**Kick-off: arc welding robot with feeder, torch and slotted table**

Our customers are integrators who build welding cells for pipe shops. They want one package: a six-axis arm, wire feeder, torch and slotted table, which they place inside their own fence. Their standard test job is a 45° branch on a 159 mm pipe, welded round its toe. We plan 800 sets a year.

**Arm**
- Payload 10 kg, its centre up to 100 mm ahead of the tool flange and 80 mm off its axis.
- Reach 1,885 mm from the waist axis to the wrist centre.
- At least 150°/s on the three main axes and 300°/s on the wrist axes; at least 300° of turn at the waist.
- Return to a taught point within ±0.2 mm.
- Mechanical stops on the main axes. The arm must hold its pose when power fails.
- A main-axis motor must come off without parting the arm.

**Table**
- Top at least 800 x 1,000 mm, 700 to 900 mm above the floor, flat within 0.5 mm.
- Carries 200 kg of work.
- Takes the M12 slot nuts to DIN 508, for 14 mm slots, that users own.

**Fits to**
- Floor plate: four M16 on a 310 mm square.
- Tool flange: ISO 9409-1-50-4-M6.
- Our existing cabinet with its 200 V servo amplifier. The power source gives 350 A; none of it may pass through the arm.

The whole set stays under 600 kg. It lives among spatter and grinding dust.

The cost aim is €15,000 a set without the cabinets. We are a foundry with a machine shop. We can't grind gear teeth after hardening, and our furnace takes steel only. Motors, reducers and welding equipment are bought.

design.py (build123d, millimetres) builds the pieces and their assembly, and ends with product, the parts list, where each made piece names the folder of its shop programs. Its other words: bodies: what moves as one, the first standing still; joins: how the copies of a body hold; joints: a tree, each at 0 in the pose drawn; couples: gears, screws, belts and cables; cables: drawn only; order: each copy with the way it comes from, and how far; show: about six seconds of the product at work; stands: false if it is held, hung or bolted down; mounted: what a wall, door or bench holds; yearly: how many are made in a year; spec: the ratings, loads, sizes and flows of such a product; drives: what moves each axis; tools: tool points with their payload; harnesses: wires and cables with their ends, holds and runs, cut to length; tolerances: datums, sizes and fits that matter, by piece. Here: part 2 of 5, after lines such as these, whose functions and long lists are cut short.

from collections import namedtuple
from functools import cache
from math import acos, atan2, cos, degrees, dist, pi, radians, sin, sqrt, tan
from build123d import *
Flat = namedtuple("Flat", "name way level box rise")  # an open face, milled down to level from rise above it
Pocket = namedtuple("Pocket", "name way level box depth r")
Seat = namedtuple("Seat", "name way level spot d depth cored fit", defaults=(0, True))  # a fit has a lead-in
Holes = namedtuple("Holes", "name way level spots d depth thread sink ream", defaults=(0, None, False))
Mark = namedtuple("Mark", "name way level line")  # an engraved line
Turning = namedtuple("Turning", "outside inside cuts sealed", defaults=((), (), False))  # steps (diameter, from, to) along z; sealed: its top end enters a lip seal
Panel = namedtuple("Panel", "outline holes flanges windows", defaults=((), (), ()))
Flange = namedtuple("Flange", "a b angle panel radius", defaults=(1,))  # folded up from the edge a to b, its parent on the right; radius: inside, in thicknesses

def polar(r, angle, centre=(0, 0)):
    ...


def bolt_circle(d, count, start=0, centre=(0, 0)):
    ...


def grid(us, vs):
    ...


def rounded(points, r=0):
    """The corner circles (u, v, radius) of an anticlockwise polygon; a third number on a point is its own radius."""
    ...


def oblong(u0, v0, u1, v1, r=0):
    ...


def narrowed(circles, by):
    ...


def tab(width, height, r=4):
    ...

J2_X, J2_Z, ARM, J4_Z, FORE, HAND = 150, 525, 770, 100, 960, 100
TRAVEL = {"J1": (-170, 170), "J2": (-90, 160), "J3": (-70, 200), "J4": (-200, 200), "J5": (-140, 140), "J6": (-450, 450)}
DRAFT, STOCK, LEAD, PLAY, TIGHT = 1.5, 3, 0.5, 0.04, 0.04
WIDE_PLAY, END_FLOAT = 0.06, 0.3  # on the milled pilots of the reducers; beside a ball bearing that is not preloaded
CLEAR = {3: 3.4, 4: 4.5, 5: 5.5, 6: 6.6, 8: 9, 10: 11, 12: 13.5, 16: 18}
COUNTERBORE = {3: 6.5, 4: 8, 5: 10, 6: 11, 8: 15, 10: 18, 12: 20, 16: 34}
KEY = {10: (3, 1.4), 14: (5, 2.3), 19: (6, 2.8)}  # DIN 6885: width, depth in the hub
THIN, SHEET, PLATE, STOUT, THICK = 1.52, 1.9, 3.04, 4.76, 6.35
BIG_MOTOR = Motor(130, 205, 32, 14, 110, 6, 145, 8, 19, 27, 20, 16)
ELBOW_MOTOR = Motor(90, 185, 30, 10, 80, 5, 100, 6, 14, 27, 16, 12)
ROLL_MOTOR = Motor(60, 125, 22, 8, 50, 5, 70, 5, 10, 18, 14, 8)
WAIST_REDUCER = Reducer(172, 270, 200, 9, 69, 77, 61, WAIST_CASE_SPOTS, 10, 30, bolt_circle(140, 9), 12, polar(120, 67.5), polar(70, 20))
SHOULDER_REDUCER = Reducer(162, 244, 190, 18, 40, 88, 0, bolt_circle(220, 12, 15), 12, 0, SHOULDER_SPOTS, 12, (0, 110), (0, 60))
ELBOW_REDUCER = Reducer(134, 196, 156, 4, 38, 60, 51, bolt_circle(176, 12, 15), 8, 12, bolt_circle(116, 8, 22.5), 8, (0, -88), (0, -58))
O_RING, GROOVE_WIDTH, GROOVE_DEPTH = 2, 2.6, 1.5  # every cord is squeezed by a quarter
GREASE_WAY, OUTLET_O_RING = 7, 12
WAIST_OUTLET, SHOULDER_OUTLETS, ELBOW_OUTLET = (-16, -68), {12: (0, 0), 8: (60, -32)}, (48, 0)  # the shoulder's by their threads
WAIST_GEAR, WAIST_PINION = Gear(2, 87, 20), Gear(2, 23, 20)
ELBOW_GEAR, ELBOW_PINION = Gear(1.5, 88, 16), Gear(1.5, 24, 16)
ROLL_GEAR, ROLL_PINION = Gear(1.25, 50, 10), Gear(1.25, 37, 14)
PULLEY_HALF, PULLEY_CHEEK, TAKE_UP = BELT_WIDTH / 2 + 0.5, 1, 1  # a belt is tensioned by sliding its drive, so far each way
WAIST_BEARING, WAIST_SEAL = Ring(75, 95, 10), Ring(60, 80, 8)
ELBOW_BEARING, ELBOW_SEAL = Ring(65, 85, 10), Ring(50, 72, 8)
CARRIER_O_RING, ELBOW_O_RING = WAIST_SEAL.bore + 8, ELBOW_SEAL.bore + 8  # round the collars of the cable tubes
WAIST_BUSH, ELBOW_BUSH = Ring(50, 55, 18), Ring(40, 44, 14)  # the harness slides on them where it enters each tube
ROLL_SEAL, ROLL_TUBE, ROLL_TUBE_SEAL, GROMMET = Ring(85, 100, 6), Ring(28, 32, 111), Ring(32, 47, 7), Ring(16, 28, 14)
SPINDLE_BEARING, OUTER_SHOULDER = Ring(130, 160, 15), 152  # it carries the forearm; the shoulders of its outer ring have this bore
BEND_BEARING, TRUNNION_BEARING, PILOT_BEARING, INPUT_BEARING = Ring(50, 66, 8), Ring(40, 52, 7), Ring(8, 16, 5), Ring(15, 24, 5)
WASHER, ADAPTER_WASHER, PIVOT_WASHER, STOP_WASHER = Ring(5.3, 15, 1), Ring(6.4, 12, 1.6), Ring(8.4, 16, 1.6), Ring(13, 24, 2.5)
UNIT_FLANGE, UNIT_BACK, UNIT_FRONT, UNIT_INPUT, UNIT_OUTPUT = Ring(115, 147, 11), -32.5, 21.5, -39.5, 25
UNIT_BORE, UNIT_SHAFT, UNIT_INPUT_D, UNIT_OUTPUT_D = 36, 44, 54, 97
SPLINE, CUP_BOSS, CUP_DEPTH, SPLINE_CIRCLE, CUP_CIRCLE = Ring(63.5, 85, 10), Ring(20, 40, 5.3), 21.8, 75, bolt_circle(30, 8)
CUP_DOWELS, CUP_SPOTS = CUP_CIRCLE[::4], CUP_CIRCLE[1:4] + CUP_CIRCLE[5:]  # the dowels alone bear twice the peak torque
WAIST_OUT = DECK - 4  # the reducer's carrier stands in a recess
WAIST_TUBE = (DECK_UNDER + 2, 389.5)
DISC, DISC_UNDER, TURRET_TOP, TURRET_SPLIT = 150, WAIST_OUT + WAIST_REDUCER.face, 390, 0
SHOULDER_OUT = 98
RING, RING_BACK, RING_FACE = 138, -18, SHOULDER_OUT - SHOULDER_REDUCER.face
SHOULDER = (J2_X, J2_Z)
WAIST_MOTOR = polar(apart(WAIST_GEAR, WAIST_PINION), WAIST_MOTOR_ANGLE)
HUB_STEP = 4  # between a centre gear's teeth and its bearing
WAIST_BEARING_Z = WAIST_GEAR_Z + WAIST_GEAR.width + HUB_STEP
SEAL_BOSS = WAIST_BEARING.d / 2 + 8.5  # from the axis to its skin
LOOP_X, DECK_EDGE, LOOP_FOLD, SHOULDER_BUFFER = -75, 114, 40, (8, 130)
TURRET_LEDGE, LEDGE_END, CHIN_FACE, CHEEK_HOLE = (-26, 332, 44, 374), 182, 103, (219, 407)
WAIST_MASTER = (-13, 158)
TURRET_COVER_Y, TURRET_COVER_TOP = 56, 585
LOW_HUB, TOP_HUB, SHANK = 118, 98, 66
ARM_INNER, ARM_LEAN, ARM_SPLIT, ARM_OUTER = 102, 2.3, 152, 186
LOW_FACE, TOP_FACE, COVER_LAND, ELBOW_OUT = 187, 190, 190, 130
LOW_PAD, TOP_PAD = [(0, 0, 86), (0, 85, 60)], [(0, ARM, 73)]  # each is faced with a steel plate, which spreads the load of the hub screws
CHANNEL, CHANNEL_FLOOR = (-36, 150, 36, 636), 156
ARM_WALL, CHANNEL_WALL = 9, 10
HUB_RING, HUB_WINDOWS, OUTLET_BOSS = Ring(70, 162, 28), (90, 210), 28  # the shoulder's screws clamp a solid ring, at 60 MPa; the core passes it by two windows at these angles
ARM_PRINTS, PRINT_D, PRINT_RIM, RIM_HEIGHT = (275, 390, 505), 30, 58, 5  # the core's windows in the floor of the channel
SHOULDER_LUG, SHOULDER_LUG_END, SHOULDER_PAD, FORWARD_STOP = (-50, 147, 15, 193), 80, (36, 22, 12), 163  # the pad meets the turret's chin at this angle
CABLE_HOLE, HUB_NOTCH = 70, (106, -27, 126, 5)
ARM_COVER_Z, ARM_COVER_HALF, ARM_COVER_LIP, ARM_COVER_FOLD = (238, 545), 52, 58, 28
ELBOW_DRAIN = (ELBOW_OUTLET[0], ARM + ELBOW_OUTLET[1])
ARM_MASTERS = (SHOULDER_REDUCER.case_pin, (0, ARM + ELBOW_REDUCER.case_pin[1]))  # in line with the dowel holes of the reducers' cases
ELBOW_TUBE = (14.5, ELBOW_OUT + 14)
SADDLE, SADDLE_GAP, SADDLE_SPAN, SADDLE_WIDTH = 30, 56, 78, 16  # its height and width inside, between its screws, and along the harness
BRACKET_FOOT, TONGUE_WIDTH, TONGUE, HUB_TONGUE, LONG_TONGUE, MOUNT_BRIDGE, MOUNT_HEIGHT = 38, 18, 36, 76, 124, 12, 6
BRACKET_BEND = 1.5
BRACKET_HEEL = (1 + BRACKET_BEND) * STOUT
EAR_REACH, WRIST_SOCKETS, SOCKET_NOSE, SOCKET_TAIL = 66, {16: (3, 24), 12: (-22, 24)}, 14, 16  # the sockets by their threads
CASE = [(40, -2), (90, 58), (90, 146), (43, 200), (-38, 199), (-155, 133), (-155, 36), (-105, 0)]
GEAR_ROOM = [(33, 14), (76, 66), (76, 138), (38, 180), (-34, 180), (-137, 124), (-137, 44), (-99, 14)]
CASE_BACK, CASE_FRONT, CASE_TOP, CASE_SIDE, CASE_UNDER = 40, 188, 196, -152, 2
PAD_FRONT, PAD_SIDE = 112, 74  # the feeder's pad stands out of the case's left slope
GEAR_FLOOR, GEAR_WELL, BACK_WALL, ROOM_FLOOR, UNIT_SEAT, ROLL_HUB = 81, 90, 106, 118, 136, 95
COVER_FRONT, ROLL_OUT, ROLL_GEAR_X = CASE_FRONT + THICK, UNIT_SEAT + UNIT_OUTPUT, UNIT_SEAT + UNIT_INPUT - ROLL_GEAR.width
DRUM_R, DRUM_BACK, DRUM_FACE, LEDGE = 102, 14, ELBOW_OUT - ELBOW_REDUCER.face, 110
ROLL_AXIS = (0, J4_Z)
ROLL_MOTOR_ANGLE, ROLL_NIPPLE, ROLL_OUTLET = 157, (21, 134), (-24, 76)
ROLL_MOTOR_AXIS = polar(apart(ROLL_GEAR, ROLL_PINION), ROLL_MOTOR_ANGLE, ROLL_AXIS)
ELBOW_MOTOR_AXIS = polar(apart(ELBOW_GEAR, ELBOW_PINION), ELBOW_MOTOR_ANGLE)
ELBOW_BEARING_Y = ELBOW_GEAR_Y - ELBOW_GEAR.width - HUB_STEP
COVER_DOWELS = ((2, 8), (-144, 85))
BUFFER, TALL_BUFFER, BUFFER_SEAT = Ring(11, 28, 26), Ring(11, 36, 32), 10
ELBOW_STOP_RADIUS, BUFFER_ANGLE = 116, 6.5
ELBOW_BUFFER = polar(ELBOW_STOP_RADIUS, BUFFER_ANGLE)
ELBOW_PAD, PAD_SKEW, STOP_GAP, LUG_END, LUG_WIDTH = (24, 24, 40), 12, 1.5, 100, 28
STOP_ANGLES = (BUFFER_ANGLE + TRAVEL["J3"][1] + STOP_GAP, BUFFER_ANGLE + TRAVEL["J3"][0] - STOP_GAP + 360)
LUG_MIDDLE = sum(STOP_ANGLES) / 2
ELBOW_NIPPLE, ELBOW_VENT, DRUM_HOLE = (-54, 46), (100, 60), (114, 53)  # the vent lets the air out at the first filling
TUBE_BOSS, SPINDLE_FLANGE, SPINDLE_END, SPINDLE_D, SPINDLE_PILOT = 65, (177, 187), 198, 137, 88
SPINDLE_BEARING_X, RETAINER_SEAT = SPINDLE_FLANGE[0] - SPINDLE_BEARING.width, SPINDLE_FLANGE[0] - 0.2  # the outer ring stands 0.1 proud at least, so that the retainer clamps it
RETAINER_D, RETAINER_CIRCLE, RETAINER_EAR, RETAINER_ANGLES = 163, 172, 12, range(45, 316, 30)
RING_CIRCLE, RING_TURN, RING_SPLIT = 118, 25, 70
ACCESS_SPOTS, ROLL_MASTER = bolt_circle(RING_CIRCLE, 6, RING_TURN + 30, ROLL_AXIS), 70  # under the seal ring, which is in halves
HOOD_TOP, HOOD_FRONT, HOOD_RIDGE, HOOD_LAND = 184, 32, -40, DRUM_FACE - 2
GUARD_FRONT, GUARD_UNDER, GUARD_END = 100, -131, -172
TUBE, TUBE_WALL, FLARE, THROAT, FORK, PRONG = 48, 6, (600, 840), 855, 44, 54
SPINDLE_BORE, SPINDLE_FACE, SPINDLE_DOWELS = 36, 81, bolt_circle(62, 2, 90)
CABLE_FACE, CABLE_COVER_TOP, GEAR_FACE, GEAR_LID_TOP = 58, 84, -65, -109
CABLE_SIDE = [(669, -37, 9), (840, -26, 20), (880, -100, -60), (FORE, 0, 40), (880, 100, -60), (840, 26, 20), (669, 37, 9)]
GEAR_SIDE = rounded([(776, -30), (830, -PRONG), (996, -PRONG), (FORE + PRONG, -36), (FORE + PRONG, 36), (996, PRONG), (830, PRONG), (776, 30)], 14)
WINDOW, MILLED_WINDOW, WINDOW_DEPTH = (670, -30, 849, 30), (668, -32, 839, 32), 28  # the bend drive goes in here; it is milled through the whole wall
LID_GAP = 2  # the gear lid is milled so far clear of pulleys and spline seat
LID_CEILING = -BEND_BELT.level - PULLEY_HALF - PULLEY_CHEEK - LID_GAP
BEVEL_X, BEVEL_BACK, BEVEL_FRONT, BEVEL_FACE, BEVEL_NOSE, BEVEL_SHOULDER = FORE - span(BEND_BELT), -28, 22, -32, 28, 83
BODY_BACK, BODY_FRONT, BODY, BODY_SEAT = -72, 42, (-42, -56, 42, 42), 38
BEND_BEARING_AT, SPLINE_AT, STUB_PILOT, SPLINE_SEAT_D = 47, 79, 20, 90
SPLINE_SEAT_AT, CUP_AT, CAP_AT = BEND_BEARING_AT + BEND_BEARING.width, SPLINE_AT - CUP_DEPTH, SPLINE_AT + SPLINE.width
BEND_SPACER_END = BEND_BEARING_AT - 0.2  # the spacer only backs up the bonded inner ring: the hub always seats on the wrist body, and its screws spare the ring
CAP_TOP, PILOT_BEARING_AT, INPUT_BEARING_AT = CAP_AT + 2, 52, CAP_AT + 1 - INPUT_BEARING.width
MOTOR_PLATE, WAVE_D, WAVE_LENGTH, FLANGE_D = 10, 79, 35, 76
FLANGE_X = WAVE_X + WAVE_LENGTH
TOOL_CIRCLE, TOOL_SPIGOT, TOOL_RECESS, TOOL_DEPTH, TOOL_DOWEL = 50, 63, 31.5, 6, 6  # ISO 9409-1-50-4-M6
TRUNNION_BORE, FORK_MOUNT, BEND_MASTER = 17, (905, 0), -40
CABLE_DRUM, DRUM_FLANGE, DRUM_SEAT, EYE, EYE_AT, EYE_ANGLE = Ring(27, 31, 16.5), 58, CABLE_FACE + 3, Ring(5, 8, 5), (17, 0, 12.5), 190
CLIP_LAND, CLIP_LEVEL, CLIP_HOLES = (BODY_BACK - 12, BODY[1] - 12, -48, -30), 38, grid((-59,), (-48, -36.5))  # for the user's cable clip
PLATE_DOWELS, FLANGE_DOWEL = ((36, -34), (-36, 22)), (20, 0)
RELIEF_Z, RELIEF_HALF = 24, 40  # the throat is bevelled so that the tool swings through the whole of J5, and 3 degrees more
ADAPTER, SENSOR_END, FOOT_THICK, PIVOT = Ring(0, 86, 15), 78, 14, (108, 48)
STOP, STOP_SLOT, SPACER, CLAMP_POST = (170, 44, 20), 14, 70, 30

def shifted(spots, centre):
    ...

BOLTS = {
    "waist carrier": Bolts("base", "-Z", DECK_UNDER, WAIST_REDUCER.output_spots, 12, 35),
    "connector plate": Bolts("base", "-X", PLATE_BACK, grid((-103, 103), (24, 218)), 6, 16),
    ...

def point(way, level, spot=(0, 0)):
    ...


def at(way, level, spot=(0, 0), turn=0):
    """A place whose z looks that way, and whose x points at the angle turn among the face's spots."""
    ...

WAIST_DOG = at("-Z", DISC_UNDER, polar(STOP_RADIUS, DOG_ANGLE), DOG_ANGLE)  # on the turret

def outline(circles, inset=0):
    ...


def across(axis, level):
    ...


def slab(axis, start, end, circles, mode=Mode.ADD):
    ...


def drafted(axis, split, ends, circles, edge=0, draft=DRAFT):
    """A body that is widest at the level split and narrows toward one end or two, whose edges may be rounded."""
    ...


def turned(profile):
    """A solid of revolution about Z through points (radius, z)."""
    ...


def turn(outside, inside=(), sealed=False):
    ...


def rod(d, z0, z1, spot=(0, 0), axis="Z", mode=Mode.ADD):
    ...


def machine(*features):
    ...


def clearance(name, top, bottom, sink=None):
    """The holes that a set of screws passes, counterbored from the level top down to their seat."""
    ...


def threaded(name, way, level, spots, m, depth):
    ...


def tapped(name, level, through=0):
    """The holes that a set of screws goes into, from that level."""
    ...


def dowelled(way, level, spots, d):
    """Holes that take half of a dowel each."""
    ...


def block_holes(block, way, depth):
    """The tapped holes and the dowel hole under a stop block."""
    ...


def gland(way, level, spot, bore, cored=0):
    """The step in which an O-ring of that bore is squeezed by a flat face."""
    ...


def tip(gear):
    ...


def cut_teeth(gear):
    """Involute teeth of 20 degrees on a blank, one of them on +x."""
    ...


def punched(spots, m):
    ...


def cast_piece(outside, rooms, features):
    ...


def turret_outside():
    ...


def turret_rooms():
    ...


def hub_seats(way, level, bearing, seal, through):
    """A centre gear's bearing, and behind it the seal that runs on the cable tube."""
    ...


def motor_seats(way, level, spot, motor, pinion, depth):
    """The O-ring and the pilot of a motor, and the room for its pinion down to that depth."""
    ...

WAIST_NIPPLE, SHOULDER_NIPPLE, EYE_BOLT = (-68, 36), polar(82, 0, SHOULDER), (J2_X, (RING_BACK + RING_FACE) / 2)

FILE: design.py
TURRET_CUTS = [
    Flat("underside", "-Z", DISC_UNDER, (-DISC - 2, -DISC - 2, 190, DISC + 2), 6.2),
    Seat("waist reducer pilot", "-Z", DISC_UNDER, (0, 0), WAIST_REDUCER.spigot + WIDE_PLAY, 9, 172),
    Seat("centre gear room", "-Z", DISC_UNDER + 9, (0, 0), 184, WAIST_BEARING_Z - 11 - DISC_UNDER, 66, False),
    *hub_seats("-Z", WAIST_BEARING_Z, WAIST_BEARING, WAIST_SEAL, 13),
    tapped("waist case", DISC_UNDER),
    dowelled("-Z", DISC_UNDER, (WAIST_REDUCER.case_pin,), 8),
    *block_holes(WAIST_DOG, "-Z", 23),
    Holes("mastering hole", "-Z", TURRET_LEDGE[1], (WAIST_MASTER,), 8, 42, ream=True),
    Flat("motor deck", "+Z", TURRET_TOP, (-130, -172, SEAL_BOSS + 2, -24), 8),  # it runs well into the cable way, and leaves no sliver beside it
    Flat("cover deck", "+Z", TURRET_TOP, (-130, -34, -12, DECK_EDGE + 2), 8),
    Seat("buffer face", "+Z", TURRET_TOP + 8, SHOULDER_BUFFER, 60, 8, 0, False),
    threaded("transport eye", "+Z", TURRET_LEDGE[3], ((29, WAIST_MASTER[1]),), 8, 18),
    *motor_seats("+Z", TURRET_TOP, WAIST_MOTOR, BIG_MOTOR, 54, 57),
    *(tapped(name, TURRET_TOP) for name in ("waist motor", "turret cover", "waist bracket", "loop bracket", "shoulder buffer")),
    Holes("waist grease", "+Z", TURRET_TOP, (WAIST_NIPPLE,), 6, 27, 8),
    Seat("eye bolt face", "+Z", J2_Z + RING + 1, EYE_BOLT, 32, 3, 0, False),
    threaded("eye bolt", "+Z", J2_Z + RING - 2, (EYE_BOLT,), 12, 24),
    Seat("shoulder reducer face", "+Y", RING_FACE + 4, SHOULDER, SHOULDER_REDUCER.case + 4, 4, 176, False),
    Seat("shoulder reducer pilot", "+Y", RING_FACE, SHOULDER, SHOULDER_REDUCER.spigot + WIDE_PLAY, 50, 96),
    Seat("shoulder motor pilot", "+Y", RING_FACE - 50, SHOULDER, BIG_MOTOR.pilot, 31, 96),
    tapped("shoulder case", RING_FACE),
    dowelled("+Y", RING_FACE, shifted([SHOULDER_REDUCER.case_pin], SHOULDER), 8),
    threaded("cheek", "+Y", 62, (CHEEK_HOLE,), 8, 14),
    threaded("ledge", "+Y", LEDGE_END, ((SHOULDER_BUFFER[0], 358),), 6, 10),
    Seat("shoulder motor face", "-Y", RING_BACK - 4, SHOULDER, 184, 4, 96, False),
    gland("-Y", RING_BACK, SHOULDER, BIG_MOTOR.pilot, 96),
    tapped("shoulder motor", RING_BACK),
    Holes("shoulder grease", "-Y", RING_BACK, (SHOULDER_NIPPLE,), 6, 28, 8),
]


def make_turret():
    return cast_piece(turret_outside(), turret_rooms(), TURRET_CUTS)


def arm_side(low=LOW_HUB, shank=SHANK, top=TOP_HUB):
    front = [(shank + 407, 310, -400), (shank + 199, 560, -200), (top - 150, 730, 146)]
    return [(0, 0, low), *front, (0, ARM, top), *((-x, z, r) for x, z, r in front[::-1])]


ARM_INSIDE = Pos(0, ARM_INNER, 0) * Rot(-ARM_LEAN, 0, 0)
ARM_CROWN = arm_side(LOW_HUB - 24, SHANK - 8, TOP_HUB - 8)


def arm_outside():
    with BuildPart() as part:
        loft([*(ARM_INSIDE * (across("Y", y) * outline(arm_side(), inset)) for y, inset in ((0, 7), (1.5, 3), (6, 1.2))),
              across("Y", ARM_SPLIT) * outline(arm_side()), across("Y", ARM_SPLIT + 7) * outline(arm_side(), 1),
              across("Y", ARM_OUTER - 3) * outline(ARM_CROWN), across("Y", ARM_OUTER) * outline(ARM_CROWN, 4)], ruled=True)
        add(drafted("Y", ARM_OUTER - 1, (LOW_FACE + STOCK,), LOW_PAD, draft=15))
        add(drafted("Y", ARM_OUTER - 1, (TOP_FACE + STOCK,), TOP_PAD, draft=15))
        add(drafted("Y", ARM_OUTER - 1, (COVER_LAND + STOCK,), oblong(-ARM_COVER_HALF, ARM_COVER_Z[0], ARM_COVER_HALF, ARM_COVER_Z[1], 6), draft=8))
    return part.part


def arm_rooms():
    rims = [drafted("Y", CHANNEL_FLOOR - 0.5, (CHANNEL_FLOOR + RIM_HEIGHT,), [(0, z, PRINT_RIM / 2)], 3, 40) for z in ARM_PRINTS]
    channel = drafted("Y", COVER_LAND + 6, (CHANNEL_FLOOR,), oblong(*CHANNEL, 20), 6, 2) - rims
    with BuildPart() as hollow:  # a box with even walls, a solid ring under the screws of each hub, and piers behind the stop lugs
        loft([ARM_INSIDE * (across("Y", ARM_WALL) * outline(arm_side(), ARM_WALL + 5)), ARM_INSIDE * (across("Y", ARM_WALL + 3) * outline(arm_side(), ARM_WALL + 2)),
              across("Y", ARM_SPLIT + 3) * outline(arm_side(), ARM_WALL + 3), across("Y", ARM_OUTER - 12) * outline(ARM_CROWN, ARM_WALL + 1)], ruled=True)
        rod(HUB_RING.d, ARM_INNER, ARM_OUTER, axis="Y", mode=Mode.SUBTRACT)
        add(drafted("Y", ARM_SPLIT, (SHOULDER_OUT - 30, ARM_OUTER - 11), [(0, 0, HUB_RING.bore / 2 + 1)], 4, 1.1))
        add([drafted("Y", ARM_SPLIT, (ARM_INNER + 16, ARM_OUTER - 18), [(0, 0, HUB_RING.width / 2), (*polar(HUB_RING.d / 2, angle), HUB_RING.width / 2)], 6) for angle in HUB_WINDOWS])
        add(drafted("Y", ARM_OUTER, (SHOULDER_OUT - 4 - STOCK,), [(0, 0, OUTLET_BOSS / 2)]), mode=Mode.SUBTRACT)
        add(drafted("Y", ARM_OUTER, (CHANNEL_FLOOR - CHANNEL_WALL,), narrowed(oblong(*CHANNEL, 20), 1 - ARM_WALL), 8), mode=Mode.SUBTRACT)
        slab("Y", ARM_INNER, ARM_OUTER, oblong(*SHOULDER_LUG, 10), Mode.SUBTRACT)
        slab("Y", ARM_INNER, ARM_OUTER, [(0, ARM, 68), (*polar(ELBOW_STOP_RADIUS, LUG_MIDDLE, (0, ARM)), 16), (*ARM_MASTERS[1], 10)], Mode.SUBTRACT)
        slab("Y", ARM_INNER, ARM_OUTER, [(*ARM_MASTERS[0], 10)], Mode.SUBTRACT)
        for z in ARM_PRINTS:
            rod(PRINT_D, CHANNEL_FLOOR - CHANNEL_WALL - 2, CHANNEL_FLOOR + RIM_HEIGHT + 2, (0, z), "Y")
        add(channel)
    hub = drafted("Y", TOP_FACE + 20, (ELBOW_OUT + 24,), [(0, ARM, CABLE_HOLE / 2 - 3)], 5) + drafted("Y", TOP_FACE, (ELBOW_OUT - 22,), [(0, ARM, 22)])
    return [*hollow.solids(), hub]


ARM_BOSSES = [((0, 0), 92, SHOULDER_OUT - 4), ((0, ARM), 78, ELBOW_OUT - 2)]  # the rims round both carriers
ARM_CUTS = [
    Flat("shoulder hub face", "+Y", LOW_FACE, (-90, -90, 90, 150), 4),
    Flat("cover land", "+Y", COVER_LAND, (-56, ARM_COVER_Z[0] - 2, 56, ARM_COVER_Z[1] + 2), 4),
    Flat("elbow hub face", "+Y", TOP_FACE, (-75, ARM - 75, 75, ARM + 75), 4),
    Seat("cable hole", "+Y", TOP_FACE, (0, ARM), CABLE_HOLE, TOP_FACE - ELBOW_TUBE[1] - 2, 38),
    Pocket("notch in the hub", "+Y", ARM_OUTER - 8, HUB_NOTCH, 16, 4.5),
    tapped("arm cover", COVER_LAND),
    *(Holes("grease outlet", "+Y", LOW_FACE, (spot,), m, 50, m + 4) for m, spot in SHOULDER_OUTLETS.items()),
    Holes("grease outlet", "+Y", TOP_FACE, (ELBOW_DRAIN,), 8, TOP_FACE - ELBOW_OUT + 1, 12),
    *(Seat("carrier rim", "-Y", level - 4, spot, 2 * r + 4, 4, cored, False) for (spot, r, level), cored in zip(ARM_BOSSES, (0, 36))),
    Seat("shoulder carrier recess", "-Y", SHOULDER_OUT - 4, (0, 0), SHOULDER_REDUCER.output + WIDE_PLAY, 4),
    *(gland("-Y", SHOULDER_OUT, spot, OUTLET_O_RING) for spot in SHOULDER_OUTLETS.values()),
    Holes("grease ways", "-Y", SHOULDER_OUT, tuple(SHOULDER_OUTLETS.values()), CLEAR[8], LOW_FACE - SHOULDER_OUT - 48),
    Seat("elbow carrier recess", "-Y", ELBOW_OUT - 2, (0, ARM), ELBOW_REDUCER.output + WIDE_PLAY, 2, 36),
    gland("-Y", ELBOW_OUT, (0, ARM), ELBOW_O_RING, 36),
    gland("-Y", ELBOW_OUT, ELBOW_DRAIN, OUTLET_O_RING),
    Seat("tube collar", "-Y", ELBOW_OUT, (0, ARM), ELBOW_O_RING, 3, 36, False),
    Seat("tube seat", "-Y", ELBOW_OUT + 3, (0, ARM), ELBOW_SEAL.bore, 15, 36),
    clearance("shoulder hub", LOW_FACE + STOUT, SHOULDER_OUT),
    clearance("elbow hub", TOP_FACE + STOUT, ELBOW_OUT),
    dowelled("-Y", SHOULDER_OUT, (SHOULDER_REDUCER.output_pin,), 8),
    dowelled("-Y", ELBOW_OUT, shifted([ELBOW_REDUCER.output_pin], (0, ARM)), 8),
    *(Holes("mastering hole", "-Y", level, (spot,), 8, 34, ream=True) for level, spot in zip((ARM_INNER, ELBOW_OUT - 4), ARM_MASTERS)),
    *(Holes("way for the gauge pin", "+Y", LOW_FACE, (spot,), CLEAR[8], depth) for depth, spot in zip((54, 30), ARM_MASTERS)),
]


def pad_seat(side):
    """The end of the elbow's stop lug: z looks at the buffer, and x away from the axis."""
    angle = STOP_ANGLES[side < 0]
    outward, buffer = angle + side * PAD_SKEW, polar(ELBOW_STOP_RADIUS, angle, (0, ARM))
    root = polar(BUFFER.d / 2 + ELBOW_PAD[2], outward + side * 90, buffer)
    return Plane(point("Y", LUG_END + ELBOW_PAD[1] / 2, root), point("Y", 0, polar(1, outward)), point("Y", -tan(radians(DRAFT)), polar(1, outward - side * 90))).location


def elbow_lug():
    corners = [(pad_seat(side) * Pos(x, 0, 0)).position for side, x in ((1, -ELBOW_PAD[0] / 2), (1, LUG_WIDTH / 2), (-1, LUG_WIDTH / 2), (-1, -ELBOW_PAD[0] / 2))]
    (a, b, c, d), middle = ((p.X, p.Z) for p in corners), LUG_END + ELBOW_PAD[1] / 2
    outer, inner = (polar(ELBOW_STOP_RADIUS + reach, LUG_MIDDLE, (0, ARM)) for reach in (LUG_WIDTH / 2 + 2, 3 - LUG_WIDTH / 2))
    plan = rounded([a, b, (*outer, 60), c, d, (*inner, 60)], 2)
    with BuildPart() as lug:  # it flares into the arm beyond the pads
        loft([across("Y", y) * outline(plan, (middle - y) * tan(radians(DRAFT)) - flare) for y, flare in ((LUG_END, 0), (ELBOW_OUT - 5, 0), (ELBOW_OUT - 2.5, 1), (ELBOW_OUT, 4), (ELBOW_OUT + 8, 4))],
             ruled=True)
    return lug.part


def arm_casting():
    with BuildPart() as part:
        add(arm_outside())
        for spot, r, level in ARM_BOSSES:
            add(drafted("Y", level + 14, (level - STOCK,), [(*spot, r)], draft=10))
        add(elbow_lug())
        add(drafted("Y", ARM_SPLIT, (SHOULDER_LUG_END,), oblong(*SHOULDER_LUG, 5)))
    return part.part


def make_upper_arm():
    return cast_piece(arm_casting(), arm_rooms(), ARM_CUTS)


def elbow_outside():
    lean, split = 3.3, DRUM_BACK - STOCK  # the gear case has draft toward both sides
    with BuildPart() as part:
        slab("X", CASE_BACK - 10, CASE_FRONT + 10, rounded([(split, -3), *CASE[:4], (split, 201), *CASE[4:]], 12))
        shoulder = rounded([(CASE_BACK - 10, 70), (176, 70), (176, 130), (146, CASE_TOP + 5.5), (CASE_BACK - 10, CASE_TOP + 5.5, 10)], 12)
        add(drafted("Y", split, (CASE_SIDE - 4,), shoulder, 5, 1.1))  # carries the feeder
        add(drafted("Y", split, (PAD_SIDE,), oblong(CASE_BACK - 10, 130, PAD_FRONT, CASE_TOP + 4.5, 7), 3, 1.1))
        plan = [(CASE_BACK + lean, -170), (CASE_FRONT + 2.5, -170), (CASE_FRONT + 2.5 + lean, split), (CASE_FRONT + 2.5, 110), (CASE_BACK + lean, 110), (CASE_BACK, split)]
        slab("Z", -20, 220, rounded(plan), Mode.INTERSECT)
        drum = [(0, 0, DRUM_R + 2), (*ELBOW_MOTOR_AXIS, 62), (116, 4, 24), (104, 58, 22), (40, LEDGE - 12, 14), (-88, LEDGE - 10, 12)]
        add(drafted("Y", split, (DRUM_FACE + STOCK,), drum, 4))
        webs = [(split, [(88, -60), (176, 4), (176, 60), (88, 60)]), (CASE[1][0] - 3, [(88, -20), (136, 10), (160, 60), (88, 60)])]
        loft([across("Y", y) * outline(rounded(web, 8)) for y, web in webs])  # blends the drum into the case
    return part.part


def elbow_rooms():
    with BuildPart() as front:  # spindle bearing, roll reducer and its gears lie in one stepped hub
        add(drafted("X", CASE_FRONT + 30, (SPINDLE_FLANGE[0] + STOCK,), rounded(GEAR_ROOM, 12), 4, 0.3))
        add(drafted("X", CASE_FRONT, (ROOM_FLOOR,), rounded([(-66, 16), (-ROLL_HUB, 72), (-ROLL_HUB, 144), (-135, 123), (-135, 45), (-98, 16)], 8), 4, 0.3))
        add(drafted("X", ROOM_FLOOR + 11, (ROOM_FLOOR + 1, 140), oblong(-133, 116, -84, 170, 12), 4))
        for d, floor in ((UNIT_FLANGE.d, UNIT_SEAT + STOCK), (UNIT_FLANGE.bore, UNIT_SEAT + UNIT_BACK + 1), (GEAR_WELL, GEAR_FLOOR + STOCK)):
            add(drafted("X", CASE_FRONT, (floor,), [(*ROLL_AXIS, d / 2 - STOCK)], 3, 0.3))
        add(drafted("X", ROLL_GEAR_X, (GEAR_FLOOR - 1, BACK_WALL), [(*ROLL_MOTOR_AXIS, tip(ROLL_PINION) + 5)], 3))
    back = [(-100, 14), (6, 14), (6, 56), (44, 80), (44, LEDGE - 2), (78, LEDGE - 2), (78, 140), (38, 184), (-140, 184), (-140, 44)]
    pads = [(BACK_WALL - 12, [(*ROLL_AXIS, UNIT_FLANGE.bore / 2 + 9)]), (TUBE_BOSS + 1, [(*ROLL_AXIS, GEAR_WELL / 2 + 7)]),
            (TUBE_BOSS - STOCK, oblong(*motor_box(ROLL_MOTOR_AXIS, ROLL_MOTOR, 8), 12)), (TUBE_BOSS - 2.5, oblong(-18, J4_Z + 32, 28, J4_Z + 70, 9)), (TUBE_BOSS - 2, [(*ROLL_OUTLET, 12)])]
    with BuildPart() as recess:
        add(drafted("X", CASE_BACK - 25, (BACK_WALL,), rounded(back, 10), 4, 0.3))
        for level, pad in pads:
            add(drafted("X", BACK_WALL + 1, (level,), pad, 2), mode=Mode.SUBTRACT)
    drum = drafted("Y", DRUM_FACE + 25, (ELBOW_BEARING_Y + 5,), [(0, 0, 69)], 5) + drafted("Y", DRUM_FACE, (DRUM_BACK - 22,), [(0, 0, 26)])
    drum += [drafted("Y", 70, (y,), [(0, 0, 50), *ends], 5) for y, *ends in ((38, (4, -96, 24), (44, -92, 24), (92, -12, 20)), (54, (89, 56, 16)), (40, (-68, 72, 22)))]
    return [front.part, recess.part, drum]


def motor_box(spot, motor, margin):
    half = motor.side / 2 + margin
    return spot[0] - half, spot[1] - half, spot[0] + half, spot[1] + half


ELBOW_CUTS = [
    Flat("cover face", "+X", CASE_FRONT, (-158, -6, 93, 204), 7),
    Seat("retainer room", "+X", CASE_FRONT, ROLL_AXIS, RETAINER_D + 1, CASE_FRONT - RETAINER_SEAT, 124, False),
    *(Seat("ear of the retainer", "+X", CASE_FRONT, spot, RETAINER_EAR + 1, CASE_FRONT - RETAINER_SEAT, 0, False) for spot in BOLTS["bearing retainer"].spots),
    Seat("spindle bearing", "+X", RETAINER_SEAT, ROLL_AXIS, SPINDLE_BEARING.d + PLAY, RETAINER_SEAT - SPINDLE_BEARING_X, 124),
    Seat("roll reducer face", "+X", SPINDLE_BEARING_X, ROLL_AXIS, OUTER_SHOULDER, SPINDLE_BEARING_X - UNIT_SEAT, 92, False),
    gland("+X", UNIT_SEAT, ROLL_AXIS, UNIT_FLANGE.bore, 92),
    Seat("roll reducer pilot", "+X", UNIT_SEAT - GROOVE_DEPTH, ROLL_AXIS, UNIT_FLANGE.bore + WIDE_PLAY, -UNIT_BACK, 72),
    Seat("gear well", "+X", UNIT_SEAT + UNIT_BACK - GROOVE_DEPTH, ROLL_AXIS, GEAR_WELL - 10, UNIT_SEAT + UNIT_BACK - GROOVE_DEPTH - GEAR_FLOOR, 0, False),
    Seat("tube collar", "+X", GEAR_FLOOR, ROLL_AXIS, ROLL_TUBE.d + 8, 3, 0, False),
    Seat("tube seat", "+X", GEAR_FLOOR - 3, ROLL_AXIS, ROLL_TUBE.d, GEAR_FLOOR - TUBE_BOSS + 1),
    tapped("roll unit", UNIT_SEAT),
    tapped("bearing retainer", RETAINER_SEAT),
    tapped("gear cover", CASE_FRONT),
    Holes("dowels", "+X", CASE_FRONT, COVER_DOWELS, 6, 12, ream=True),
    Flat("right side", "-Y", CASE_SIDE, (CASE_BACK - 2, 20, CASE_FRONT + 2, 204), 5),
    Pocket("elbow motor face", "-Y", DRUM_BACK - 4, motor_box(ELBOW_MOTOR_AXIS, ELBOW_MOTOR, 2), 4, 9),
    *motor_seats("-Y", DRUM_BACK, ELBOW_MOTOR_AXIS, ELBOW_MOTOR, 43, 51),
    tapped("elbow motor", DRUM_BACK),
    Pocket("bracket land", "-Y", DRUM_BACK - 4, (-78, -20, 0, 20), 4, 9),
    tapped("hub bracket", DRUM_BACK),
    tapped("hood", CASE_SIDE),
    Seat("spot face", "-Y", DRUM_BACK - 4, ELBOW_NIPPLE, 20, 4, 0, False),
    Holes("elbow grease", "-Y", DRUM_BACK, (ELBOW_NIPPLE,), 6, 29, 8),
    Seat("elbow reducer face", "+Y", DRUM_FACE + 4, (0, 0), 2 * DRUM_R - 4, 4, 130, False),
    *(Seat("spot face", "+Y", DRUM_FACE + 4, spot, d, 4, 0, False) for spot, d in ((ELBOW_BUFFER, 34), (ELBOW_VENT, 18))),
    Pocket("hood land", "+Y", DRUM_FACE + 4, (-116, 88, -56, 126), DRUM_FACE + 4 - HOOD_LAND, 9),
    tapped("hood tab", HOOD_LAND),
    Seat("elbow reducer pilot", "+Y", DRUM_FACE, (0, 0), ELBOW_REDUCER.spigot + WIDE_PLAY, 23, 130),
    Seat("centre gear room", "+Y", DRUM_FACE - 23, (0, 0), 142, DRUM_FACE - 25 - ELBOW_BEARING_Y, 44, False),
    *hub_seats("+Y", ELBOW_BEARING_Y, ELBOW_BEARING, ELBOW_SEAL, 9),
    tapped("elbow case", DRUM_FACE),
    dowelled("+Y", DRUM_FACE, (ELBOW_REDUCER.case_pin,), 8),
    tapped("elbow buffer", DRUM_FACE),
    Holes("vent", "+Y", DRUM_FACE, (ELBOW_VENT,), 12, 28, 16),
    threaded("hole for a cable clip", "+Y", DRUM_FACE + STOCK, (DRUM_HOLE,), 5, 10),
    Pocket("roll motor face", "-X", TUBE_BOSS - 4, motor_box(ROLL_MOTOR_AXIS, ROLL_MOTOR, 10), 4, 9),
    *motor_seats("-X", TUBE_BOSS, ROLL_MOTOR_AXIS, ROLL_MOTOR, ROLL_MOTOR.pilot - 0.5, GEAR_FLOOR - TUBE_BOSS + 1),
    tapped("roll motor", TUBE_BOSS),
    Pocket("bracket land", "-X", TUBE_BOSS - 4, (-24, J4_Z + 31, 31, J4_Z + 76), 4, 9),
    Holes("roll grease", "-X", TUBE_BOSS, (ROLL_NIPPLE,), 6, 24, 8),
    Seat("spot face", "-X", TUBE_BOSS - 4, ROLL_OUTLET, 28, 4, 0, False),
    Holes("grease outlet", "-X", TUBE_BOSS, (ROLL_OUTLET,), 12, 22, 15),
    tapped("spindle bracket", TUBE_BOSS),
    Flat("feeder pad", "+Z", CASE_TOP, (CASE_BACK - 2, -158, CASE_FRONT + 2, PAD_SIDE + 2), 7),
    tapped("feeder bracket", CASE_TOP),
    Pocket("guard land", "-Z", CASE_UNDER - 6, (GUARD_FRONT - 6, -100, GUARD_FRONT + 36, -6), 6, 9),
    tapped("guard", CASE_UNDER),
]


def make_elbow_housing():
    return cast_piece(elbow_outside(), elbow_rooms(), ELBOW_CUTS)


def forearm_shell(start, end, wall=0):
    """The round tube, which flows out into the square neck of the fork."""
    sections = []
    for k in range(23):
        x = start + (end - start) * k / 22
        grown = min(max((x - FLARE[0]) / (FLARE[1] - FLARE[0]), 0), 1)
        grown = grown * grown * (3 - 2 * grown)
        middle, wide, high, full = -4 * grown, TUBE + 11 * grown - wall, TUBE + (PRONG + 0.5 - TUBE) * grown - wall, 2 + 2 * grown
        rim = []
        for u, v in bolt_circle(2, 32):
            reach = (abs(u / wide) ** full + abs(v / high) ** full) ** (-1 / full)
            rim.append(Vector(x, middle + reach * u, reach * v))
        sections.append(Face(Wire([Edge.make_spline(rim, periodic=True, parameters=list(range(33)))])))
    with BuildPart() as shell:
        loft(sections)
    return shell.part


def forearm_outside():
    with BuildPart() as part:
        add(forearm_shell(SPINDLE_END - STOCK, THROAT + 4))
        land = SPINDLE_FACE / 2
        add(at("+X", SPINDLE_END) * turned([(land, -STOCK - 1), (TUBE + 1, -STOCK - 1), (TUBE + 1, 2), (land, 1)]), mode=Mode.SUBTRACT)
        add(drafted("Y", 0, (CABLE_FACE + STOCK,), CABLE_SIDE, draft=1.1))
        add(drafted("Y", 0, (GEAR_FACE - STOCK,), GEAR_SIDE, draft=1.1))
        fairing = ((FLARE[0] + 40, 2 - TUBE, 40, 36), (830, GEAR_FACE + 1, PRONG - 1.5, 6))  # blends the tube into the gear side
        loft([across("X", x) * outline(rounded([(y, -half, r), (0, -half - 1), (0, half + 1), (y, half, r)])) for x, y, half, r in fairing])
    return part.part


def bevel(side, wall=0):
    """The wedge that the tool needs above or below the throat."""
    slope = tan(radians(180 - TRAVEL["J5"][1]))
    low = RELIEF_Z - 16 * slope - wall * (1 + slope ** 2) ** 0.5
    return rounded([(THROAT + 16, side * low), (THROAT + 16, side * 65), (THROAT + 16 - (65 - low) / slope, side * 65)][::side])

def forearm_rooms():
    with BuildPart() as inside:
        add(forearm_shell(SPINDLE_END + 28, WINDOW[2] - 0.5, TUBE_WALL))
        add(drafted("Y", GEAR_FACE, (BEVEL_FACE + STOCK,), [(BEVEL_X, 0, 31)], 2), mode=Mode.SUBTRACT)
        add(drafted("Y", GEAR_FACE, (BEVEL_FACE - 2,), oblong(BEVEL_X, -10, THROAT, 10, 4), 2), mode=Mode.SUBTRACT)
        add(drafted("Y", GEAR_FACE, (-48,), oblong(780, -46, THROAT, 46, 6), 2), mode=Mode.SUBTRACT)
        slab("X", SPINDLE_END - 50, SPINDLE_END + 40, [(0, 0, SPINDLE_BORE / 2)])
        slab("Y", 0, CABLE_FACE + 25, oblong(*WINDOW, 5))
        for side in (1, -1):
            slab("Y", -RELIEF_HALF - TUBE_WALL, RELIEF_HALF + TUBE_WALL, bevel(side, TUBE_WALL), Mode.SUBTRACT)
    with BuildPart() as throat:
        slab("Z", -65, 65, oblong(THROAT, -FORK, FORE + 75, FORK, 16))
        for side in (1, -1):
            slab("Y", -RELIEF_HALF, RELIEF_HALF, bevel(side))
        slab("Y", -FORK, -FORK - 7, oblong(FORE - 30, -65, FORE + 75, 65))  # leaves a round boss inside the right prong
        rod(SPLINE_SEAT_D + 8, -FORK, -FORK - 7, (FORE, 0), "Y", Mode.SUBTRACT)
    return [inside.part, throat.part]


TRUNNION_SEAT = Seat("trunnion bearing", "+Y", CABLE_FACE, (FORE, 0), TRUNNION_BEARING.d + PLAY / 2, CABLE_FACE - FORK + 1)  # a slip fit: the outer ring finds its place before its retaining compound sets
NOSE_SLOT = (BEVEL_X - BEVEL_NOSE / 2 - TAKE_UP, -BEVEL_NOSE / 2 - 0.1, BEVEL_X + BEVEL_NOSE / 2 + TAKE_UP, BEVEL_NOSE / 2 + 0.1)
FOREARM_CUTS = [
    TRUNNION_SEAT,
    Flat("cable cover face", "+Y", CABLE_FACE, (655, -48, FORE + 45, 48), 4),
    Pocket("window", "+Y", CABLE_FACE, MILLED_WINDOW, WINDOW_DEPTH, 8.5),
    Seat("bevel gearbox face", "+Y", BEVEL_FACE + 4, (BEVEL_X, 0), 62, 4, 0, False),
    tapped("cable cover", CABLE_FACE),
    tapped("fork mount", CABLE_FACE),
    Holes("mastering hole", "+Y", CABLE_FACE, ((FORE + BEND_MASTER, 0),), 4, CABLE_FACE - FORK + 2, ream=True),
    Flat("gear lid face", "-Y", GEAR_FACE, (772, -PRONG - 2, FORE + PRONG + 4, PRONG + 2), 4),
    Seat("spline seat", "-Y", GEAR_FACE, (FORE, 0), SPLINE_SEAT_D, -GEAR_FACE - SPLINE_SEAT_AT),
    Seat("bend bearing", "-Y", -SPLINE_SEAT_AT, (FORE, 0), BEND_BEARING.d + PLAY / 2, BEND_BEARING.width),  # a slip fit, which leaves the preload as it is sold; the ring is bonded
    Seat("hub way", "-Y", -BEND_BEARING_AT, (FORE, 0), BEND_BEARING.d - 5, BEND_BEARING_AT - FORK + 1, 0, False),
    Pocket("slot for the gearbox", "-Y", GEAR_FACE, NOSE_SLOT, BEVEL_FACE - GEAR_FACE + 1, BEVEL_NOSE / 2 - 3),
    Holes("bevel box", "-Y", GEAR_FACE, BOLTS["bevel box"].spots, 5 + 2 * TAKE_UP, BEVEL_FACE - GEAR_FACE + 1),
    tapped("bend spline", -SPLINE_SEAT_AT, SPLINE_SEAT_AT - FORK),
    tapped("gear lid", GEAR_FACE),
    Flat("spindle face", "-X", SPINDLE_END, (-50, -50, 50, 50), 4),
    Holes("dowels", "-X", SPINDLE_END, SPINDLE_DOWELS, 6, 11, ream=True),
    tapped("spindle", SPINDLE_END),
]


def make_forearm():
    return cast_piece(forearm_outside(), forearm_rooms(), FOREARM_CUTS)


def cable_cover_outside():
    with BuildPart() as part:
        add(drafted("Y", CABLE_FACE - STOCK, (CABLE_COVER_TOP,), narrowed(CABLE_SIDE, 0.9), 6.5, 3))
        slab("Z", -60, 60, rounded([(650, CABLE_FACE + 7), (700, CABLE_COVER_TOP + 2), (650, CABLE_COVER_TOP + 2)]), Mode.SUBTRACT)  # the tail slopes
    return part.part


def cable_cover_rooms():
    return [drafted("Y", CABLE_FACE - 20, (CABLE_COVER_TOP - 4,), [(702, -14, 11), (FORE, 0, 34), (702, 14, 11)], 5, 3)]


CABLE_COVER_CUTS = [
    Flat("joint face", "-Y", CABLE_FACE, (655, -48, FORE + 45, 48), 4),
    clearance("cable cover", CABLE_COVER_TOP + 1, CABLE_FACE, 22)._replace(spots=BOLTS["cable cover"].spots[:2]),
    clearance("cable cover", CABLE_COVER_TOP + 1, CABLE_FACE, 16)._replace(spots=BOLTS["cable cover"].spots[2:]),
]


def make_cable_cover():
    return cast_piece(cable_cover_outside(), cable_cover_rooms(), CABLE_COVER_CUTS)


def gear_lid_outside():
    return drafted("Y", GEAR_FACE + STOCK, (GEAR_LID_TOP,), narrowed(GEAR_SIDE, 1.1), 7, 2)


def gear_lid_rooms():
    room = drafted("Y", GEAR_FACE + 20, (LID_CEILING + 2,), narrowed(GEAR_SIDE, 5.2), 4, 2)
    return [room - [drafted("Y", GEAR_LID_TOP, (GEAR_FACE + 21,), [(*spot, 9)], draft=1) for spot in BOLTS["gear lid"].spots]]


GEAR_LID_CUTS = [
    Flat("joint face", "+Y", GEAR_FACE, (772, -PRONG - 2, FORE + PRONG + 4, PRONG + 2), 4),
    Seat("room for the spline seat", "+Y", GEAR_FACE, (FORE, 0), SPLINE_SEAT_D + 2 * LID_GAP, GEAR_FACE + CAP_TOP + LID_GAP, 60, False),
    Pocket("room for the belt", "+Y", LID_CEILING + 4, (BEVEL_X - 12, -31, FORE + 31, 31), 4, 27),
    Seat("room for the small pulley", "+Y", LID_CEILING + 4, (BEVEL_X, 0), 50, 4, 0, False),
    clearance("gear lid", GEAR_LID_TOP - 1, GEAR_FACE),
]


def make_gear_lid():
    return cast_piece(gear_lid_outside(), gear_lid_rooms(), GEAR_LID_CUTS)


def wrist_outside():
    return drafted("X", BODY_FRONT + STOCK, (BODY_BACK,), oblong(*BODY, 7), 3, 1.1)


def wrist_rooms():
    return [drafted("X", BODY_FRONT + 40, (BODY_BACK + 6,), oblong(-27, -48, 30, 35, 8), 4, 1)]


WRIST_CUTS = [
    Flat("motor plate face", "+X", BODY_FRONT, (-44, -58, 44, 44), 4),
    tapped("motor plate", BODY_FRONT),
    dowelled("+X", BODY_FRONT, PLATE_DOWELS, 4),
    Seat("hub face", "-Y", BODY[0], (0, 0), BEND_BEARING.bore + 6, -BODY_SEAT - BODY[0], 0, False),
    Holes("pilots of hub and trunnion", "-Y", -BODY_SEAT, ((0, 0),), STUB_PILOT, 2 * BODY_SEAT + 5, ream=True),
    tapped("bend hub", -BODY_SEAT, 13),
    dowelled("-Y", -BODY_SEAT, CUP_DOWELS, 6),
    Seat("trunnion face", "+Y", BODY[2], (0, 0), TRUNNION_BEARING.bore + 2, BODY[2] - BODY_SEAT, 0, False),
    Holes("mastering hole", "+Y", BODY[2], ((BEND_MASTER, 0),), 4, 9, ream=True),
    tapped("trunnion", BODY_SEAT, 10),
    Pocket("clip land", "+Y", BODY[2], CLIP_LAND, BODY[2] - CLIP_LEVEL, 4.5),
    threaded("cable clip", "+Y", CLIP_LEVEL, CLIP_HOLES, 4, 6),
]


def make_wrist_body():
    return cast_piece(wrist_outside(), wrist_rooms(), WRIST_CUTS)


# ---- Turned pieces and gears but for the flange, the adapter and the spacers
def turned_piece(turning):
    with BuildPart() as part:
        turn(turning.outside, turning.inside, turning.sealed)
        if turning.cuts:
            machine(*turning.cuts)
    return part.part


def keyway(bore, z0, z1):
    width, depth = KEY[bore]
    slab("Z", z0, z1, oblong(0, -width / 2, bore / 2 + depth, width / 2), Mode.SUBTRACT)


def gear_piece(turning, gear, keyed=False):
    with BuildPart() as part:
        add(turned_piece(turning))
        if keyed:
            keyway(*turning.inside[0])
        cut_teeth(gear)
    return part.part


def wheel_blank(gear, bore):
    return Turning([(2 * tip(gear), 0, gear.width)], [(bore, 0, gear.width)])


def centre_blank(gear, bearing, seal):
    hub, end = gear.width + HUB_STEP, gear.width + HUB_STEP + bearing.width
    screws = Holes("input screws", "+Z", gear.width, bolt_circle(seal.bore + 42, 6), CLEAR[5], gear.width + 1, sink=(COUNTERBORE[5], gear.width - 8))
    return Turning([(2 * tip(gear), 0, gear.width), (bearing.bore + 6, gear.width, hub - END_FLOAT), (bearing.bore, hub - END_FLOAT, end)], [(seal.bore + 6, 0, end)], [screws])


def tube_blank(d, bore, pressed, length):
    """A cable tube: pressed in below its collar; above it a seal track, whose wall is thicker."""
    return Turning([(d + 2 * TIGHT, -pressed, -3), (d + 6, -3, 0), (d, 0, length)], [(bore, -pressed, length / 2), (d - 8, length / 2, length)], sealed=True)


def spline_holes(top, bottom):
    return Holes("spline screws", "+Z", top, bolt_circle(SPLINE_CIRCLE, 12), CLEAR[4], top - bottom + 1)


STUB = (STUB_PILOT - PLAY / 2, BODY_SEAT - 5, BODY_SEAT)
FLANGE_BACK, FLANGE_SEAT = FLANGE_X - HAND, BOLTS["flange"].seat
TURNINGS = {
    "waist gear": centre_blank(WAIST_GEAR, WAIST_BEARING, WAIST_SEAL),
    "elbow gear": centre_blank(ELBOW_GEAR, ELBOW_BEARING, ELBOW_SEAL),
    "waist pinion": wheel_blank(WAIST_PINION, BIG_MOTOR.shaft),
    "elbow pinion": wheel_blank(ELBOW_PINION, ELBOW_MOTOR.shaft),
    "roll pinion": wheel_blank(ROLL_PINION, ROLL_MOTOR.shaft),
    "roll gear": Turning([(2 * tip(ROLL_GEAR), 0, ROLL_GEAR.width), (UNIT_INPUT_D + 5, ROLL_GEAR.width, ROLL_GEAR.width + 3)],
                         [(UNIT_BORE, 0, ROLL_GEAR.width), (UNIT_INPUT_D, ROLL_GEAR.width, ROLL_GEAR.width + 3)],
                         [Holes("input screws", "-Z", 0, BOLTS["roll gear"].spots, CLEAR[4], ROLL_GEAR.width + 1)]),
    # The spindle bearing centres the roll flange, whose face for the reducer is ground to suit each housing, so that the two bearings don't strain each other
    "roll flange": Turning([(SPINDLE_D, ROLL_OUT - 3, SPINDLE_BEARING_X), (SPINDLE_BEARING.bore, SPINDLE_BEARING_X, SPINDLE_FLANGE[0]),
                            (SPINDLE_PILOT - PLAY, SPINDLE_FLANGE[0], SPINDLE_FLANGE[0] + 3)],
                           [(UNIT_OUTPUT_D + 1, ROLL_OUT - 3, ROLL_OUT), (UNIT_SHAFT + 1, ROLL_OUT, ROLL_OUT + 3), (ROLL_TUBE_SEAL.d, ROLL_OUT + 3, SPINDLE_FLANGE[0] + 3)],
                           [clearance("roll flange", SPINDLE_FLANGE[0] + 3, ROLL_OUT)._replace(way="+Z"),
                            tapped("spindle flange", SPINDLE_FLANGE[0], SPINDLE_FLANGE[0] - ROLL_OUT + 3)._replace(way="+Z")]),
    "spindle": Turning([(SPINDLE_D, *SPINDLE_FLANGE), (ROLL_SEAL.bore, SPINDLE_FLANGE[1], SPINDLE_END)],
                       [(SPINDLE_PILOT, SPINDLE_FLANGE[0], SPINDLE_FLANGE[0] + 3.3), (SPINDLE_BORE, SPINDLE_FLANGE[0] + 3.3, SPINDLE_END)],
                       [clearance("spindle flange", *SPINDLE_FLANGE[::-1])._replace(way="+Z"), clearance("spindle", SPINDLE_FLANGE[0] + 3.3, SPINDLE_END)._replace(way="-Z"),
                        dowelled("+Z", SPINDLE_END, SPINDLE_DOWELS, 6), Holes("mastering hole", "+Z", SPINDLE_FLANGE[1], (polar(RING_CIRCLE / 2, ROLL_MASTER),), 6, 12, ream=True)], True),
    "bend hub": Turning([STUB, (BEND_BEARING.bore, BODY_SEAT, SPLINE_SEAT_AT), (BEND_BEARING.bore + 4, SPLINE_SEAT_AT, CUP_AT), (CUP_BOSS.bore - PLAY / 2, CUP_AT, CUP_AT + 4)],
                        [(PILOT_BEARING.d - 3, STUB[1], PILOT_BEARING_AT), (PILOT_BEARING.d - TIGHT / 4, PILOT_BEARING_AT, CUP_AT + 4)],
                        [Holes("cup screws", "+Z", CUP_AT, CUP_SPOTS, CLEAR[5], CUP_AT - BODY_SEAT + 1), Holes("dowels", "+Z", CUP_AT, CUP_DOWELS, 6, CUP_AT - BODY_SEAT + 2, ream=True)]),
    "bend spacer": Turning([(BEND_BEARING.bore + 5, BODY_SEAT, BEND_SPACER_END)], [(BEND_BEARING.bore + 0.1, BODY_SEAT, BEND_SPACER_END)]),
    "spline seat": Turning([(SPLINE_SEAT_D - PLAY / 2, SPLINE_SEAT_AT, CAP_TOP)],
                           [(BEND_BEARING.d - 5, SPLINE_SEAT_AT, SPLINE_SEAT_AT + 2), (SPLINE.bore + 2.5, SPLINE_SEAT_AT + 2, SPLINE_AT), (SPLINE.d, SPLINE_AT, CAP_TOP)],
                           [spline_holes(SPLINE_AT, SPLINE_SEAT_AT)]),
    "spline cap": Turning([(INPUT_BEARING.d + 6, INPUT_BEARING_AT, CAP_AT), (SPLINE.d - PLAY / 2, CAP_AT, CAP_TOP)],
                          [(INPUT_BEARING.d - TIGHT / 4, INPUT_BEARING_AT, CAP_TOP - 1), (INPUT_BEARING.d - 2.5, CAP_TOP - 1, CAP_TOP)], [spline_holes(CAP_TOP, CAP_AT)]),
    "trunnion": Turning([STUB, (TRUNNION_BEARING.bore + TIGHT / 4, BODY_SEAT, CABLE_FACE), (TRUNNION_BEARING.bore + 3, CABLE_FACE, CABLE_FACE + 3)], [(TRUNNION_BORE, STUB[1], CABLE_FACE + 3)],
                        [clearance("trunnion", CABLE_FACE + 3, BODY_SEAT)._replace(way="+Z")]),
    "tool flange": Turning([(FLANGE_D, FLANGE_BACK, -TOOL_DEPTH), (TOOL_SPIGOT, -TOOL_DEPTH, 0)], [(12, FLANGE_BACK, FLANGE_SEAT), (TOOL_RECESS, FLANGE_SEAT, 0)],
                           [clearance("flange", FLANGE_SEAT, FLANGE_BACK)._replace(way="+Z"), tapped("adapter", 0, -FLANGE_BACK)._replace(way="+Z"),
                            dowelled("+Z", 0, ((0, TOOL_CIRCLE / 2),), TOOL_DOWEL), dowelled("-Z", FLANGE_BACK, (FLANGE_DOWEL,), 4),
                            Mark("zero of J6", "+Z", 0, ((0, 1 - TOOL_RECESS / 2), (0, -1 - TOOL_SPIGOT / 2)))]),
    # The adapter insulates the torch from the arm: no metal passes from one of its faces to the other
    "adapter": Turning([(TOOL_RECESS - PLAY, 1 - TOOL_DEPTH, 0), (ADAPTER.d, 0, ADAPTER.width)],
                       cuts=[Holes("adapter", "+Z", ADAPTER.width, BOLTS["adapter"].spots, CLEAR[6], ADAPTER.width + 1,
                                   sink=(ADAPTER_WASHER.d + 1, ADAPTER.width + ADAPTER_WASHER.width - BOLTS["adapter"].seat)),
                             tapped("sensor", ADAPTER.width)._replace(way="+Z"), dowelled("-Z", 0, ((0, TOOL_CIRCLE / 2),), TOOL_DOWEL)]),
    "waist tube": tube_blank(WAIST_SEAL.bore, WAIST_BUSH.d, WAIST_OUT - WAIST_TUBE[0], WAIST_TUBE[1] - WAIST_OUT),
    "elbow tube": tube_blank(ELBOW_SEAL.bore, ELBOW_BUSH.d, ELBOW_TUBE[1] - ELBOW_OUT, ELBOW_OUT - ELBOW_TUBE[0]),
    "roll tube": tube_blank(ROLL_TUBE.d, ROLL_TUBE.bore, GEAR_FLOOR - TUBE_BOSS, TUBE_BOSS + ROLL_TUBE.width - GEAR_FLOOR),
    "spacer": Turning([(STOP[1] - 2, 0, SPACER)], [(CLEAR[12], 0, SPACER)]),
}


def make_waist_gear():
    return gear_piece(TURNINGS["waist gear"], WAIST_GEAR)


def make_elbow_gear():
    return gear_piece(TURNINGS["elbow gear"], ELBOW_GEAR)


def make_waist_pinion():
    return gear_piece(TURNINGS["waist pinion"], WAIST_PINION, keyed=True)


def make_elbow_pinion():
    return gear_piece(TURNINGS["elbow pinion"], ELBOW_PINION, keyed=True)


def make_roll_gear():
    return gear_piece(TURNINGS["roll gear"], ROLL_GEAR)


def make_roll_pinion():
    return gear_piece(TURNINGS["roll pinion"], ROLL_PINION, keyed=True)


def make_roll_flange():
    return turned_piece(TURNINGS["roll flange"])


def make_spindle():
    return turned_piece(TURNINGS["spindle"])


def make_bend_hub():
    return turned_piece(TURNINGS["bend hub"])


def make_bend_spacer():
    return turned_piece(TURNINGS["bend spacer"])


def make_spline_seat():
    return turned_piece(TURNINGS["spline seat"])


def make_spline_cap():
    return turned_piece(TURNINGS["spline cap"])


def make_trunnion():
    return turned_piece(TURNINGS["trunnion"])


def make_cable_drum():
    spigot, (bore, d, top), (x, _, z) = TRUNNION_BORE / 2 - 0.1, CABLE_DRUM, EYE_AT
    with BuildPart() as part:
        add(turned([(spigot - 1.5, -10), (spigot - LEAD, -10), (spigot, LEAD - 10), (spigot, 0), (DRUM_FLANGE / 2, 0), (DRUM_FLANGE / 2, 1.2), (d / 2, 2), (d / 2, top),
                    (bore / 2, top), (bore / 2, 2), (spigot, 1.5), (spigot - 1.5, 0)]))
        slab("Y", -d, d, oblong(0, 6, d, top + 4, 3), Mode.SUBTRACT)
        slab("Y", -EYE.width / 2, EYE.width / 2, [(d / 2 - 1.5, 1.6, 1.5), (d / 2 - 1.5, z, 1.5)])
        rod(EYE.d, -EYE.width / 2, EYE.width / 2, (x, z), "Y")
        rod(EYE.bore, -EYE.width, EYE.width, (x, z), "Y", Mode.SUBTRACT)
        slab("Y", -EYE.width, EYE.width, oblong(x - 1, z, x + 1, top + 1), Mode.SUBTRACT)
    return part.part


def make_tool_flange():
    return turned_piece(TURNINGS["tool flange"])


def make_adapter():
    return turned_piece(TURNINGS["adapter"])


def make_waist_tube():
    return turned_piece(TURNINGS["waist tube"])


def make_elbow_tube():
    return turned_piece(TURNINGS["elbow tube"])


def make_roll_tube():
    return turned_piece(TURNINGS["roll tube"])


def make_spacer():
    return turned_piece(TURNINGS["spacer"])


# ---- Sheet metal
def saddle_leg(side):
    half, ear = SADDLE_GAP / 2 - THIN, SADDLE_SPAN / 2 - SADDLE_GAP / 2 - 2 * THIN
    foot = Panel(tab(SADDLE_WIDTH, ear + 9), punched([(SADDLE_WIDTH / 2, ear)], 5))
    leg = Panel(oblong(0, 0, SADDLE_WIDTH, SADDLE - 3 * THIN), flanges=[Flange((0, SADDLE - 3 * THIN), (SADDLE_WIDTH, SADDLE - 3 * THIN), 90, foot)])
    return Flange((side * half, side * SADDLE_WIDTH / 2), (side * half, -side * SADDLE_WIDTH / 2), -90, leg)


def plain_flange(a, b, angle, height, holes=(), corner=4):
    return Flange(a, b, angle, Panel(tab(dist(a, b), height, corner), holes))


def turret_cover_sheet():
    low, top, back = TURRET_TOP + 2 * PLATE, TURRET_COVER_TOP - 2 * PLATE, -124
    side = [(back, low), (-104, low), (-104, 468, 5), (-46, 468, 5), (-46, low), (-14, low), (-14, 430, 5), (4, 450, 5), (4, top), (-64, top), (back, 484)]
    hole = BOLTS["turret cover"].spots[0][1] - TURRET_COVER_Y - PLATE
    return Panel(rounded(side), flanges=[
        plain_flange((-104, low), (back, low), -90, 26, punched([(10, hole)], 6)), plain_flange((-14, low), (-46, low), -90, 26, punched([(14, hole)], 6)),
        plain_flange((-60, top), (4, top), 90, 80), plain_flange((back, low + 8), (back, 480), 90, 80)])


def hood_sheet():
    right, left, length, lean = CASE_SIDE + PLATE, 76, HOOD_FRONT - HOOD_RIDGE, 10
    skirt, (tab_x, tab_z) = (HOOD_LAND - PLATE - left) / sin(radians(lean)), BOLTS["hood tab"].spots[0]
    drop = HOOD_TOP - 2 * PLATE - skirt * cos(radians(lean)) - tab_z
    ear = plain_flange((tab_x - HOOD_RIDGE - 10, skirt), (tab_x - HOOD_RIDGE + 10, skirt), -lean, drop + 8, punched([(10, drop)], 5))
    screws = punched([(HOOD_FRONT - x, HOOD_TOP - 2 * PLATE - z) for x, z in BOLTS["hood"].spots], 5)
    return Panel(oblong(HOOD_RIDGE, right, HOOD_FRONT, left), flanges=[
        plain_flange((HOOD_RIDGE, right + 4), (HOOD_RIDGE, left - 4), -55, 80),
        Flange((HOOD_RIDGE, left), (HOOD_FRONT, left), lean - 90, Panel(rounded([(0, 0), (length, 0), (length, skirt, 3), (-50, skirt, 3)]), flanges=[ear])),
        Flange((HOOD_FRONT, right), (HOOD_RIDGE, right), -90, Panel(rounded([(0, 0), (length, 0), (length + 50, skirt, 3), (-76, skirt, 4), (-76, 8, 4), (0, 8, 2)]), screws))])


def guard_sheet():
    top, low = CASE_UNDER - 2 * PLATE, GUARD_UNDER + 2 * PLATE
    screws = punched([(y + 94, x - GUARD_FRONT - 2 * PLATE) for x, y in BOLTS["guard"].spots], 5)
    return Panel(rounded([(GUARD_END, low), (7, low), (7, top - 17), (-10, top), (GUARD_END, top, 8)]), flanges=[
        plain_flange((-94, top), (-10, top), 90, 25, screws), plain_flange((7, low), (GUARD_END, low), -90, 105)])


def bracket_sheet(length, ear=None):
    """A foot, and a tongue that the harness is tied to; the tie lies in its notches. It may run on to an ear for sockets."""
    half, wide, notch = TONGUE_WIDTH / 2, TONGUE_WIDTH, length - 10 - BRACKET_HEEL
    top = notch + 14 + (EAR_REACH if ear else 0)
    edge = [(wide, notch - 7), (wide - 2, notch - 4), (wide - 2, notch + 4), (wide, notch + 7), (wide, top, 0 if ear else 3)]
    tongue = Panel(rounded([(0, 0), (wide, 0), *edge, *((wide - u, *rest) for u, *rest in edge[::-1])]), flanges=[Flange((0, top), (wide, top), -90, ear, BRACKET_BEND)] if ear else ())
    foot = [(0, -half), (14, -half, 3), (28, -16, 3), (BRACKET_FOOT + 8, -16, 3), (BRACKET_FOOT + 8, 16, 3), (28, 16, 3), (14, half, 3), (0, half)]
    return Panel(rounded(foot), punched(grid((BRACKET_FOOT,), (-8, 8)), 5), [Flange((0, -half), (0, half), 90, tongue, BRACKET_BEND)])
